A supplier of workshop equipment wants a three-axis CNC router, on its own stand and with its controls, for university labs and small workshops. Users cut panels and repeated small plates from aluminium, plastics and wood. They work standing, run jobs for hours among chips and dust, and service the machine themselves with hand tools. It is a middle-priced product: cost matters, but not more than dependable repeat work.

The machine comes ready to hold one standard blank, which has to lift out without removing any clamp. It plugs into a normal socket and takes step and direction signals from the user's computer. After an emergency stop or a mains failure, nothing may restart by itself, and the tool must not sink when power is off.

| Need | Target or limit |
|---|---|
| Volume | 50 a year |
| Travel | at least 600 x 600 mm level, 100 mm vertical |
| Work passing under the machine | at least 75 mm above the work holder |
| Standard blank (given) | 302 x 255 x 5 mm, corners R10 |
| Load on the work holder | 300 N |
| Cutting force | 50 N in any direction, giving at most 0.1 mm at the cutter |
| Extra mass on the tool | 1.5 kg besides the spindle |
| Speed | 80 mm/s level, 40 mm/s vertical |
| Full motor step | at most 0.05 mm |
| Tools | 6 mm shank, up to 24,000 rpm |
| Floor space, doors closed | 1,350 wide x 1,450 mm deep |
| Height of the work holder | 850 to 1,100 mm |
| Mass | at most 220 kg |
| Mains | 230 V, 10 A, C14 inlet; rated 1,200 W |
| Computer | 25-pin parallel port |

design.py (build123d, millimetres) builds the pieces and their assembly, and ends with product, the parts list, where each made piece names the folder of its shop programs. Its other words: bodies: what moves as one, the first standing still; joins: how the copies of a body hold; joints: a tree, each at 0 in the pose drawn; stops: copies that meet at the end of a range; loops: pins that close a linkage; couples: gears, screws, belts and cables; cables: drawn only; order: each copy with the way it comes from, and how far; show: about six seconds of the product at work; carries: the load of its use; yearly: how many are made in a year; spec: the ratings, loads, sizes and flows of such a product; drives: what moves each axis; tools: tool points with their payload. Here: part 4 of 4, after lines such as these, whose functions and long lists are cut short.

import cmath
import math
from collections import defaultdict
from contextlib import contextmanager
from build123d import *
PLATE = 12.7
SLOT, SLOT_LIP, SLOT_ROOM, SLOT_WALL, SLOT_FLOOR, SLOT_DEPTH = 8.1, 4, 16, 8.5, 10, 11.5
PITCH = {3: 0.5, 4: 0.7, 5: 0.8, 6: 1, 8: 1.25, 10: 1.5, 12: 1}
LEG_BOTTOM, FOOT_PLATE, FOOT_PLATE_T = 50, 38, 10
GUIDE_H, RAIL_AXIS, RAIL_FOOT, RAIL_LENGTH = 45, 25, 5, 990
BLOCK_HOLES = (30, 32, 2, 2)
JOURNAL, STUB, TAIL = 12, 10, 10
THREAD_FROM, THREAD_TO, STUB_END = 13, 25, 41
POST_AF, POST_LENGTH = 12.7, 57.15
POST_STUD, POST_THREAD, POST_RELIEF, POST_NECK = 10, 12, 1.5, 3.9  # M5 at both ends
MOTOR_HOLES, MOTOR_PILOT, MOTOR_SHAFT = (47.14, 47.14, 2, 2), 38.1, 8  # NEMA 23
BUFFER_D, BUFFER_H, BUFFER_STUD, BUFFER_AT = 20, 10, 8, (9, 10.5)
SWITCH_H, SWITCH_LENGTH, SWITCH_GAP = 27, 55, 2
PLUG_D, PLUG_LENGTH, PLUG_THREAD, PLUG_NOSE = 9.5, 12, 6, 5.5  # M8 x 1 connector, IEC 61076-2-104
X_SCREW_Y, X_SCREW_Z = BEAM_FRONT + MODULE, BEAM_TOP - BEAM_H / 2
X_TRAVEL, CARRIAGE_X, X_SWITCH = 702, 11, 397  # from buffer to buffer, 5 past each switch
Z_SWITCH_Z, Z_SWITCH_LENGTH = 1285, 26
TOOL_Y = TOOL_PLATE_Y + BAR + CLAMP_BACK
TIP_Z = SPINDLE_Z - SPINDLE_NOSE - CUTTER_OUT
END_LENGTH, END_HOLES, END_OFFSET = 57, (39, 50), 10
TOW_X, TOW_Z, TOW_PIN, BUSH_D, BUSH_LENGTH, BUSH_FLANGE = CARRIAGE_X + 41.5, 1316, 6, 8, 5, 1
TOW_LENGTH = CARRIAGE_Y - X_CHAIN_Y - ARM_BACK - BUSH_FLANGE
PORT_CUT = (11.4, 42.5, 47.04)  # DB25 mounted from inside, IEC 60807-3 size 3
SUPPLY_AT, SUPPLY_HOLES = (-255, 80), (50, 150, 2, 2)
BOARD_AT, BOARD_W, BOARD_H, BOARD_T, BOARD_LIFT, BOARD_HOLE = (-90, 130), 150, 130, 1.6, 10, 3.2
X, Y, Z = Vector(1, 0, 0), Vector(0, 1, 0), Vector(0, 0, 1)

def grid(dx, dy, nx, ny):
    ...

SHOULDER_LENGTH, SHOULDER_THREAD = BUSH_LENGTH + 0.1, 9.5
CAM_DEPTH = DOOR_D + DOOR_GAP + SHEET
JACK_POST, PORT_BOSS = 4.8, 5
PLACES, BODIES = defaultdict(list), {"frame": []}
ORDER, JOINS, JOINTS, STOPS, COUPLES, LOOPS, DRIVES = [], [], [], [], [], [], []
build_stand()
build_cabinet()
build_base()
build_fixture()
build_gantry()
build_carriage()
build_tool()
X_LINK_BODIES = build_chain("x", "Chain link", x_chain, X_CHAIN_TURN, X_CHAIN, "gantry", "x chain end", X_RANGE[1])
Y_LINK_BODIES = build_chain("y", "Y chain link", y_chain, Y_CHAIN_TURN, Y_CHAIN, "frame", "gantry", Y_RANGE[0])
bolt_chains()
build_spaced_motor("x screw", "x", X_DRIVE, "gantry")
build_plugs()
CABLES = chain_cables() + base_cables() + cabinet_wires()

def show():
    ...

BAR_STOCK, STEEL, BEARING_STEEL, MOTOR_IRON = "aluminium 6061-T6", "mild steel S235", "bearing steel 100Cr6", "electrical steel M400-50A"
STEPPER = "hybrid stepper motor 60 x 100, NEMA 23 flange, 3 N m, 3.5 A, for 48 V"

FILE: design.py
BRAKE_STEPPER = "hybrid stepper motor 60 x 140, NEMA 23 flange, 3 N m, 3.5 A, for 48 V, with spring-applied brake 1.5 N m, 24 V 10 W"
LONG_SCREW, SHORT_SCREW = (f"rolled ball screw SFU1605 C7 x {length} with nut, ends machined" for length in (1037, 243))
THRUST_BEARING = "angular contact ball bearing 7001, 12 x 28 x 8, universally matched, light preload"  # in pairs, face to face
SPINDLE_UNIT = "air-cooled spindle motor 65 x 158, 230 V 800 W, 24000 rpm, with thermistor and ER11 collet clamp"
CHAIN = "cable drag chain 27 x 26 with snap-open bars and end brackets, R56 on X and R83 on Y"  # the ties that hold the cables at each bracket are left out
CONDUIT = "split corrugated loom 12"
CARBIDE = "tool steel O1"


def made(name, material=BAR_STOCK, finish="aluminium", **words):
    return {name: {"folder": name.lower().replace(" ", "_"), "material": material, "finish": finish, **words}}


def bought(name, finish, material=None, grams=None, tapped_or_threaded=None, **words):
    known = {"bought": name, "finish": finish, "material": material, "grams": grams, "threads": tapped_or_threaded, **words}
    return {word: value for word, value in known.items() if value}


def threads(d, z0, z1, points=((0, 0),), male=False, pitch=None):
    return [{"male": male, "d": d, "pitch": pitch or PITCH[d], "from": [x, y, z0], "to": [x, y, z1]} for x, y in points]


def post_threads(length):
    return threads(5, -POST_RELIEF, -POST_STUD, male=True) + threads(5, length, length - POST_THREAD)


def switch_threads(length):
    return threads(12, 0, length, male=True) + threads(8, length, length + PLUG_THREAD, male=True, pitch=1)


JOURNAL_THREAD = threads(JOURNAL, THREAD_FROM, THREAD_TO, male=True)
BUFFER_THREAD = threads(5, 0, -BUFFER_STUD, male=True)
CONTROL_THREAD = threads(30, 0, -16, male=True, pitch=1.5)
SPACER_THREADS = threads(5, 0, PLATE, grid(*MOTOR_HOLES))
PLUG_NUT = threads(8, 0, PLUG_THREAD, pitch=1)

product = {
    "name": "Moving-gantry CNC router on its stand",
    "yearly": 50,
    "pieces": {
        **made("Leg", STEEL, "black paint"),
        **made("End rail", STEEL, "black paint"),
        **made("Side rail", STEEL, "black paint"),
        **made("Bearer", STEEL, "black paint"),
        **made("Hanger", STEEL, "black paint"),
        **made("Foot plate", STEEL, "black paint", threads=threads(10, 0, FOOT_PLATE_T)),
        **made("Earth tab", STEEL, "black paint"),
        **made("End rim", STEEL, "#85827c paint"),
        **made("Side rim", STEEL, "#85827c paint"),
        **made("Table sheet", "plywood", "maple"),
        **made("Cross member", "aluminium 6063-T6"),
        **made("Side member", "aluminium 6063-T6"),
        **made("Beam member", "aluminium 6063-T6"),
        **made("Corner bracket"),
        **made("End bar"),
        **made("Left motor plate", threads=SPACER_THREADS),
        **made("Right motor plate", threads=SPACER_THREADS),
        **made("Left tail plate"),
        **made("Right tail plate"),
        **made("Stop block"),
        **made("Switch bracket"),
        **made("Chip guard", "acrylic", "translucent #d0d2d4 plastic"),
        **made("Bearing cap"),
        **made("Z bearing cap"),
        **made("Tail housing"),
        **made("Bearing spacer", "stainless steel 303", "stainless steel"),
        **made("Motor spacer", threads=post_threads(POST_LENGTH)),
        **made("Y nut plate"),
        **made("X nut bracket"),
        **made("Nut spacer"),
        **made("Left upright"),
        **made("Right upright", threads=SPACER_THREADS),
        **made("Face plate"),
        **made("Chain shelf"),
        **made("Carriage plate", threads=threads(12, 0, PLATE, [(0, Z_SWITCH_Z - X_SCREW_Z)]) + threads(5, 0, PLATE, [(CARRIAGE_X - TOW_X, TOW_Z - X_SCREW_Z)])),
        **made("Z top plate"),
        **made("Z bottom plate"),
        **made("Riser"),
        **made("Z motor plate"),
        **made("Chain arm"),
        **made("Chain post", threads=post_threads(TOW_LENGTH)),
        **made("Slide block"),
        **made("Tool plate"),
        **made("Spindle clamp"),
        **made("Fixture plate", BAR_STOCK, "#8f8c7c anodised aluminium"),
        **made("Strap", "alloy steel 42CrMo4", "dark steel"),
        **made("Bottom tray", "steel DC01", "#55534c paint"),
        **made("Cabinet shell", "steel DC01", "#8e9294 paint"),
        **made("Cabinet left end", "steel DC01", "#8e9294 paint"),
        **made("Cabinet right end", "steel DC01", "#8e9294 paint"),
        **made("Door", "steel DC01", "#8e9294 paint"),
        **made("Door lip", "steel DC01", "#8e9294 paint"),
        **made("Mounting panel", "aluminium 5052-H32"),
        **made("Interface board", "FR4", "green"),
        "Round rail": bought("SBR16 supported round rail, 990 long", "steel", "hardened shaft steel", 2450),
        "Rail block": bought("SBR16UU open linear ball bearing block with wipers, adjustable for play", "aluminium", BAR_STOCK, 150, threads(5, GUIDE_H, GUIDE_H - 12, grid(*BLOCK_HOLES))),
        "Guide shaft": bought("hardened and ground linear shaft 16 g6 x 273.5", "chrome", "hardened shaft steel", 430),
        "Ball bushing": bought("LM16UU linear ball bearing", "steel", BEARING_STEEL, 70),
        "Ball screw": bought(LONG_SCREW, "dark steel", "hardened shaft steel", 1420, JOURNAL_THREAD),
        "Ball nut": bought(LONG_SCREW, "dark steel", BEARING_STEEL, 190),
        "Z ball screw": bought(SHORT_SCREW, "dark steel", "hardened shaft steel", 310, JOURNAL_THREAD),
        "Z ball nut": bought(SHORT_SCREW, "dark steel", BEARING_STEEL, 190),
        "Thrust bearing inner ring": bought(THRUST_BEARING, "steel", BEARING_STEEL, 7),
        "Thrust bearing outer ring": bought(THRUST_BEARING, "steel", BEARING_STEEL, 15),
        "Tail bearing inner ring": bought("BEARING 6000", "steel"),
        "Tail bearing outer ring": bought("BEARING 6000", "steel"),
        "Tail clip": bought("DIN6799 7", "blackened steel"),
        "Shaft seal": bought("lip seal G 16 x 22 x 3", "black rubber", "rubber NBR", 1.3),
        "Locknut": bought("bearing locknut RN12, M12 x 1, with set screw and copper pad", "blackened steel", "steel C45", 14, threads(JOURNAL, 0, 8)),
        "Coupling": bought("flexible clamp coupling 30 x 35, bores 8 and 10, 7 N m", "aluminium", BAR_STOCK, 55),
        "Motor flange": bought(STEPPER, "aluminium", "aluminium A380", 90),
        "Motor stator": bought(STEPPER, "#262628 paint", MOTOR_IRON, 970),
        "Motor end cap": bought(STEPPER, "aluminium", "aluminium A380", 90),
        "Motor grommet": bought(STEPPER, "black rubber", "rubber NBR", 0.4),
        "Motor rotor": bought(STEPPER, "steel", MOTOR_IRON, 450),
        "Z motor flange": bought(BRAKE_STEPPER, "aluminium", "aluminium A380", 90),
        "Z motor stator": bought(BRAKE_STEPPER, "#262628 paint", MOTOR_IRON, 970),
        "Z motor end cap": bought(BRAKE_STEPPER, "aluminium", "aluminium A380", 90),
        "Z motor grommet": bought(BRAKE_STEPPER, "black rubber", "rubber NBR", 0.4),
        "Z motor brake": bought(BRAKE_STEPPER, "#262628 paint", STEEL, 450),
        "Z motor rotor": bought(BRAKE_STEPPER, "steel", MOTOR_IRON, 500),
        "Buffer": bought("polyurethane buffer 20 x 10, 90 Shore A, stud M5", "black rubber", "TPU", 7, BUFFER_THREAD),
        "Lower Z buffer": bought("polyurethane buffer 16 x 10, 90 Shore A, stud M5", "black rubber", "TPU", 5.5, BUFFER_THREAD),
        "Upper Z buffer": bought("polyurethane buffer 16 x 30, 90 Shore A, stud M5", "black rubber", "TPU", 10, BUFFER_THREAD),
        "Proximity switch": bought("inductive proximity sensor M12, 4 mm on all metals, NPN, 6-36 V", "chrome", "brass C360", 35, switch_threads(SWITCH_LENGTH)),
        "Short proximity switch": bought("short inductive proximity sensor M12, flush, 4 mm on all metals, NPN, 6-36 V", "chrome", "brass C360", 18, switch_threads(Z_SWITCH_LENGTH)),
        "Switch nut": bought("ISO4035 M12x1", "chrome"),
        "Switch washer": bought("toothed lock washer 12.2 x 21", "chrome", "spring steel", 1.5),
        "Switch plug": bought("keyed M8 plug, three poles, moulded on its lead", "#2a56c0 plastic", "PA6", 3, PLUG_NUT),
        "Spindle motor": bought(SPINDLE_UNIT, "stainless steel", "stainless steel 304", 1900),
        "Spindle rotor": bought(SPINDLE_UNIT, "blackened steel", "alloy steel 42CrMo4", 600),
        "Cutter": bought("carbide end mill 6 x 50", "dark steel", CARBIDE, 10),
        "Chain link": bought(CHAIN, "#26262a plastic", "PA6-GF30", 16),
        "Y chain link": bought(CHAIN, "#26262a plastic", "PA6-GF30", 16),
        "Chain fixed end": bought(CHAIN, "#26262a plastic", "PA6-GF30", 22),
        "Chain moving end": bought(CHAIN, "#26262a plastic", "PA6-GF30", 22),
        "Chain pivot": bought(CHAIN, "#f0a040 plastic", "acetal (POM)", 0.7),
        "Spare chain end": bought("end bracket for cable chain 27 x 26", "#26262a plastic", "PA6-GF30", 22),
        "Flanged bush": bought("plain flanged bush 6 x 8 x 5", "dark grey plastic", "acetal (POM)", 0.3),
        "Shoulder screw": bought("socket shoulder screw 6 x 5, M5", "stainless steel", "stainless steel 303", 5, threads(5, 0, -SHOULDER_THREAD, male=True)),
        "Cable clip": bought("P-clip 20", "black plastic", "PA6", 1.5),
        "Cable tie": bought("cable tie 2 x 100", "white plastic", "PA6", 0.3, flexible=True),
        "Loom tie": bought("cable tie 2 x 100", "black plastic", "PA6", 0.2, flexible=True),
        "X loom": bought(CONDUIT, "#f0c010 plastic", "LDPE", 6, flexible=True),
        "Z loom": bought(CONDUIT, "#f0c010 plastic", "LDPE", 5, flexible=True),
        "Left loom": bought(CONDUIT, "#f0c010 plastic", "LDPE", 10, flexible=True),
        "Right loom": bought(CONDUIT, "#f0c010 plastic", "LDPE", 7, flexible=True),
        "Slot cover": bought("T-slot cover strip, 15 series", "#1c3a96 plastic", "PVC", 27, flexible=True),
        "Beam slot cover": bought("T-slot cover strip, 15 series", "#d8c860 plastic", "PVC", 21, flexible=True),
        "Levelling foot": bought("levelling foot M10 x 50", "zinc steel", STEEL, 150, threads(10, 20, 70, male=True)),
        "Hinge body leaf": bought("cabinet butt hinge 50 x 36", "#8e9294 paint", "zinc", 26),
        "Hinge door leaf": bought("cabinet butt hinge 50 x 36", "#8e9294 paint", "zinc", 18),
        "Door seal": bought("self-adhesive hollow D sealing strip 10 x 5.5, soft EPDM sponge, 40 N a metre", "black rubber", "foam", 25),
        "Latch housing": bought("quarter-turn latch, slotted, with detent", "dark steel", "zinc", 30, threads(19, 0, 1 - CAM_DEPTH, male=True, pitch=1)),
        "Latch cam": bought("quarter-turn latch, slotted, with detent", "chrome", "zinc", 12, threads(4, -CAM_DEPTH - 2.9, 8 - CAM_DEPTH)),
        "Latch tongue": bought("tongue for quarter-turn latch", "zinc steel", STEEL, 12),
        "Latch nut": bought("panel nut M19 x 1", "zinc steel", STEEL, 8, threads(19, 0, 5, pitch=1)),
        "Stop bezel": bought("emergency stop button 30 mm, push-pull, latching", "chrome", "zinc", 70, CONTROL_THREAD),
        "Stop head": bought("emergency stop button 30 mm, push-pull, latching", "#b01e28 plastic", "PC", 18),
        "Selector bezel": bought("selector switch 30 mm, two positions with detent", "chrome", "zinc", 70, CONTROL_THREAD),
        "Selector knob": bought("selector switch 30 mm, two positions with detent", "black plastic", "PC", 10),
        "Contact block": bought("contact block 10 A, 1 NC and 1 NO, with fixing ring", "dark grey plastic", "PA6 V0", 35, threads(30, 0, 16, pitch=1.5)),
        "Cable gland": bought("split cable gland M25", "grey plastic", "PA6", 18, threads(25, 0, -9, male=True, pitch=1.5)),
        "Gland nut": bought("gland locknut M25", "grey plastic", "PA6", 3, threads(25, 0, 5, pitch=1.5)),
        "Cable entry plate": bought("split cable entry plate with nine strain-relief grommets", "black plastic", "PA6 V0", 55),
        "Mains inlet": bought("IEC C14 mains inlet 250 V 10 A", "black plastic", "PA6 V0", 12),
        "Computer socket": bought("DB25 panel socket with M3 inserts and lead to a 26-way plug", "zinc steel", STEEL, 20, threads(3, 0, PORT_BOSS, grid(0, PORT_CUT[2], 1, 2))),
        "Jack post": bought("D-sub jack post M3", "zinc steel", STEEL, 1, threads(3, 0, -6, male=True) + threads(3, JACK_POST, 0.8)),
        "Fan": bought("fan 80 x 25, 24 V 2 W", "black plastic", "PBT-GF30 V0", 80),
        "Filter grille": bought("filter grille 80", "black plastic", "ABS V0", 25),
        "Motor supply": bought("enclosed power supply 230 V to 48 V 7.3 A, 350 W", "aluminium", BAR_STOCK, 760, threads(4, 0, 8, grid(*SUPPLY_HOLES))),
        "Stepper driver": bought("stepper driver DM556, 20-50 V 5.6 A", "black paint", BAR_STOCK, 280),
        "Inverter": bought("spindle inverter 230 V 1.1 kW 5 A, 400 Hz, with torque limit", "dark grey plastic", "PC-ABS V0", 900),
        "DIN rail": bought("DIN rail 35 x 7.5 x 270", "zinc steel", STEEL, 100),
        "Breaker": bought("two-pole circuit breaker 230 V 10 A, curve C, with rail clip", "white plastic", "PA6 V0", 210),
        "Contactor": bought("contactor 230 V 12 A, coil 24 V, with suppressor, auxiliary contact and rail clip", "grey plastic", "PA6 V0", 480),
        "Reset relay": bought("relay with forcibly guided contacts 8 A, coil 24 V, in a socket with suppressor and rail clip", "blue plastic", "PA6 V0", 70),
        "Control supply": bought("power supply 230 V to 24 V 1 A with rail clip", "dark grey plastic", "PC V0", 120),
        "Earth block": bought("earth terminal block, eight ways, with rail clip", "green plastic", "PA6 V0", 70),
        "Panel spacer": bought("spacer sleeve 6.4 x 12 x 10", "zinc steel", STEEL, 6),
        "Board standoff": bought("hexagon standoff M3 x 10, male-female", "brass", "brass C360", 2, threads(3, 0, -6, male=True) + threads(3, BOARD_LIFT, 3)),
        "T-nut M5": bought("slide-in T-nut M5 with spring ball, 15 series", "zinc steel", STEEL, 13, threads(5, -0.5, -SLOT_WALL)),
        "T-nut M8": bought("slide-in T-nut M8 with spring ball, 15 series", "zinc steel", STEEL, 12, threads(8, -0.5, -SLOT_WALL)),
        "Double T-nut": bought("slide-in T-nut 2 x M5 with spring ball, 15 series", "zinc steel", STEEL, 12, threads(5, -0.5, -SLOT_WALL, grid(END_HOLES[1] - END_HOLES[0], 0, 2, 1))),
        "Clinch nut M4": bought("CLINCH M4", "zinc steel"),
        "Rivet nut": bought("blind rivet nut M6", "zinc steel", STEEL, 4, threads(6, -4, -13)),
        "Hanger spacer": bought("spacer sleeve 6.4 x 16 x 20", "zinc steel", STEEL, 26),
        "Workpiece": bought("aluminium blank 302 x 255 x 5", "#9a9888 anodised aluminium", BAR_STOCK, 1040, prop=True),
        "Locating pin": bought("ISO2338 5x16", "dark steel"),
        "Dowel": bought("ISO2338 5x16", "steel"),
        "Nut M3": bought("ISO4032 M3", "zinc steel"),
        "Nut M4": bought("ISO4032 M4", "zinc steel"),
        "Locking nut M4": bought("ISO10511 M4", "zinc steel"),
        "Locking nut M5": bought("ISO7040 M5", "zinc steel"),
        "Nut M6": bought("ISO4032 M6", "zinc steel"),
        "Nut M10": bought("ISO4032 M10", "zinc steel"),
        "Earth stud": bought("ISO7380 M4x10", "stainless steel"),
        "Earth screw": bought("ISO7380 M4x8", "stainless steel"),
        "Earth lock washer": bought("serrated lock washer 4.3 x 8", "zinc steel", "spring steel", 0.2),
        "Earth lug": bought("crimp ring lug 4.3 for 2.5 mm2", "zinc steel", "copper", 1.5),
        "Keeper washer": bought("large washer 4.3 x 12 x 1", "zinc steel", STEEL, 0.8),
        "Washer M5": bought("ISO7089 M5", "zinc steel"),
        "Washer M6": bought("ISO7089 M6", "zinc steel"),
        "Button screw M3x6": bought("ISO7380 M3x6", "stainless steel"),
        "Button screw M3x8": bought("ISO7380 M3x8", "stainless steel"),
        "Button screw M4x8": bought("ISO7380 M4x8", "stainless steel"),
        "Button screw M4x10": bought("ISO7380 M4x10", "stainless steel"),
        "Button screw M4x16": bought("ISO7380 M4x16", "stainless steel"),
        "Button screw M4x40": bought("ISO7380 M4x40", "stainless steel"),
        "Button screw M5x12": bought("ISO7380 M5x12", "stainless steel"),
        "Button screw M5x50": bought("ISO7380 M5x50", "stainless steel"),
        "Button screw M6x25": bought("ISO7380 M6x25", "stainless steel"),
        "Button screw M8x16": bought("ISO7380 M8x16", "blackened steel"),
        "Button screw M8x25": bought("ISO7380 M8x25", "blackened steel"),
        "Button screw M8x30": bought("ISO7380 M8x30", "blackened steel"),
        "Button screw M8x40": bought("ISO7380 M8x40", "blackened steel"),
        "Cap screw M4x16": bought("ISO4762 M4x16", "blackened steel"),
        "Cap screw M4x20": bought("ISO4762 M4x20", "blackened steel"),
        "Cap screw M5x12": bought("ISO4762 M5x12", "blackened steel"),
        "Cap screw M5x16": bought("ISO4762 M5x16", "blackened steel"),
        "Cap screw M5x20": bought("ISO4762 M5x20", "blackened steel"),
        "Cap screw M5x30": bought("ISO4762 M5x30", "stainless steel"),
        "Cap screw M5x40": bought("ISO4762 M5x40", "blackened steel"),
        "Cap screw M5x45": bought("ISO4762 M5x45", "blackened steel"),
        "Cap screw M5x65": bought("ISO4762 M5x65", "blackened steel"),
        "Cap screw M5x80": bought("ISO4762 M5x80", "blackened steel"),
        "Cap screw M6x12": bought("ISO4762 M6x12", "blackened steel"),
        "Cap screw M6x20": bought("ISO4762 M6x20", "blackened steel"),
        "Cap screw M6x30": bought("ISO4762 M6x30", "blackened steel"),
        "Cap screw M6x40": bought("ISO4762 M6x40", "blackened steel"),
        "Cap screw M6x80": bought("ISO4762 M6x80", "blackened steel"),
        "Countersunk screw M5x35": bought("ISO10642 M5x35", "blackened steel"),
        "Set screw M4x12": bought("ISO4026 M4x12", "blackened steel"),
        "Set screw M6x10": bought("ISO4026 M6x10", "blackened steel"),
    },
    "bodies": BODIES,
    "joins": JOINS,
    "joints": sorted(JOINTS, key=lambda one: one["name"] not in ("y", "x", "z", "door")),
    "stops": STOPS,
    "couples": COUPLES,
    "loops": LOOPS,
    "drives": DRIVES,
    "tools": [{"on": "Spindle motor-1", "at": [CARRIAGE_X, TOOL_Y, TIP_Z], "payload_kg": 1.5}],
    # 230 V 10 A: inlet, breaker, then the control supply and the contactor; the contactor feeds the motor supply and the inverter.
    # 48 V 7.3 A: motor supply to four drivers of 5.6 A, 1.5 mm2. Driver 1 runs X (Y chain), 2 runs Z (both chains),
    #   3 and 4 run left and right Y (grey wrap), each by 4 x 0.75 mm2 shielded for 3.5 A. Z's lead has 6 x 0.5 mm2 instead, two of them for its brake. There are no encoders.
    # 230 V 4 A, three phases: inverter to spindle by a shielded chain cable, 4 x 0.75 mm2 with earth, in orange loom where it hangs free;
    #   the white lead brings its thermistor back. Switch leads plug in at both ends and motor leads at their drivers;
    #   chains, entry plate and gland open, so that a lead is laid in with its plugs on.
    # 24 V 1 A: control supply to fan, interface board, Z brake and stop button. Behind the button the reset relay picks up only with the motor switch at OFF,
    #   holds itself, and feeds the contactor's coil through the switch at ON. So either control cuts all drives, and after a stop or a
    #   mains failure they stay dead until the switch is turned OFF and ON again. The contactor's auxiliary contact tells the board's stop input.
    #   The switch at ON also feeds the Z brake, which the board opens 3 s after the contactor is in, when the motor holds; no steps pass before.
    # 5 V 0.4 A: an isolating converter on the board feeds the computer's side. Steps and spindle commands pass only while the contactor is in
    #   and the program pulses pin 16. Switch inputs 1 and 2: X (Y chain), 3: Z (both chains), 4 to 6: Y (grey wrap).
    # Earth: inlet to earth block, whose rail earths the panel; a wire each to shell, door, motor supply, inverter, stand, base and gantry,
    #   and from there along the X chain to the spindle clamp. The Z motor lead's shield bonds the carriage.
    "cables": CABLES,
    "order": ORDER,
    "show": show(),
    "carries": [{"on": ["Fixture plate-1"], "newtons": 300}],
    "spec": {
        "grams": 177500,
        "volts": 230,
        "watts": 1200,
        "loads": [{"on": "Cutter-1", "newtons": 50, "way": way, "at": [CARRIAGE_X, TOOL_Y, TIP_Z]} for way in (X, Y, Z)],
    },
}
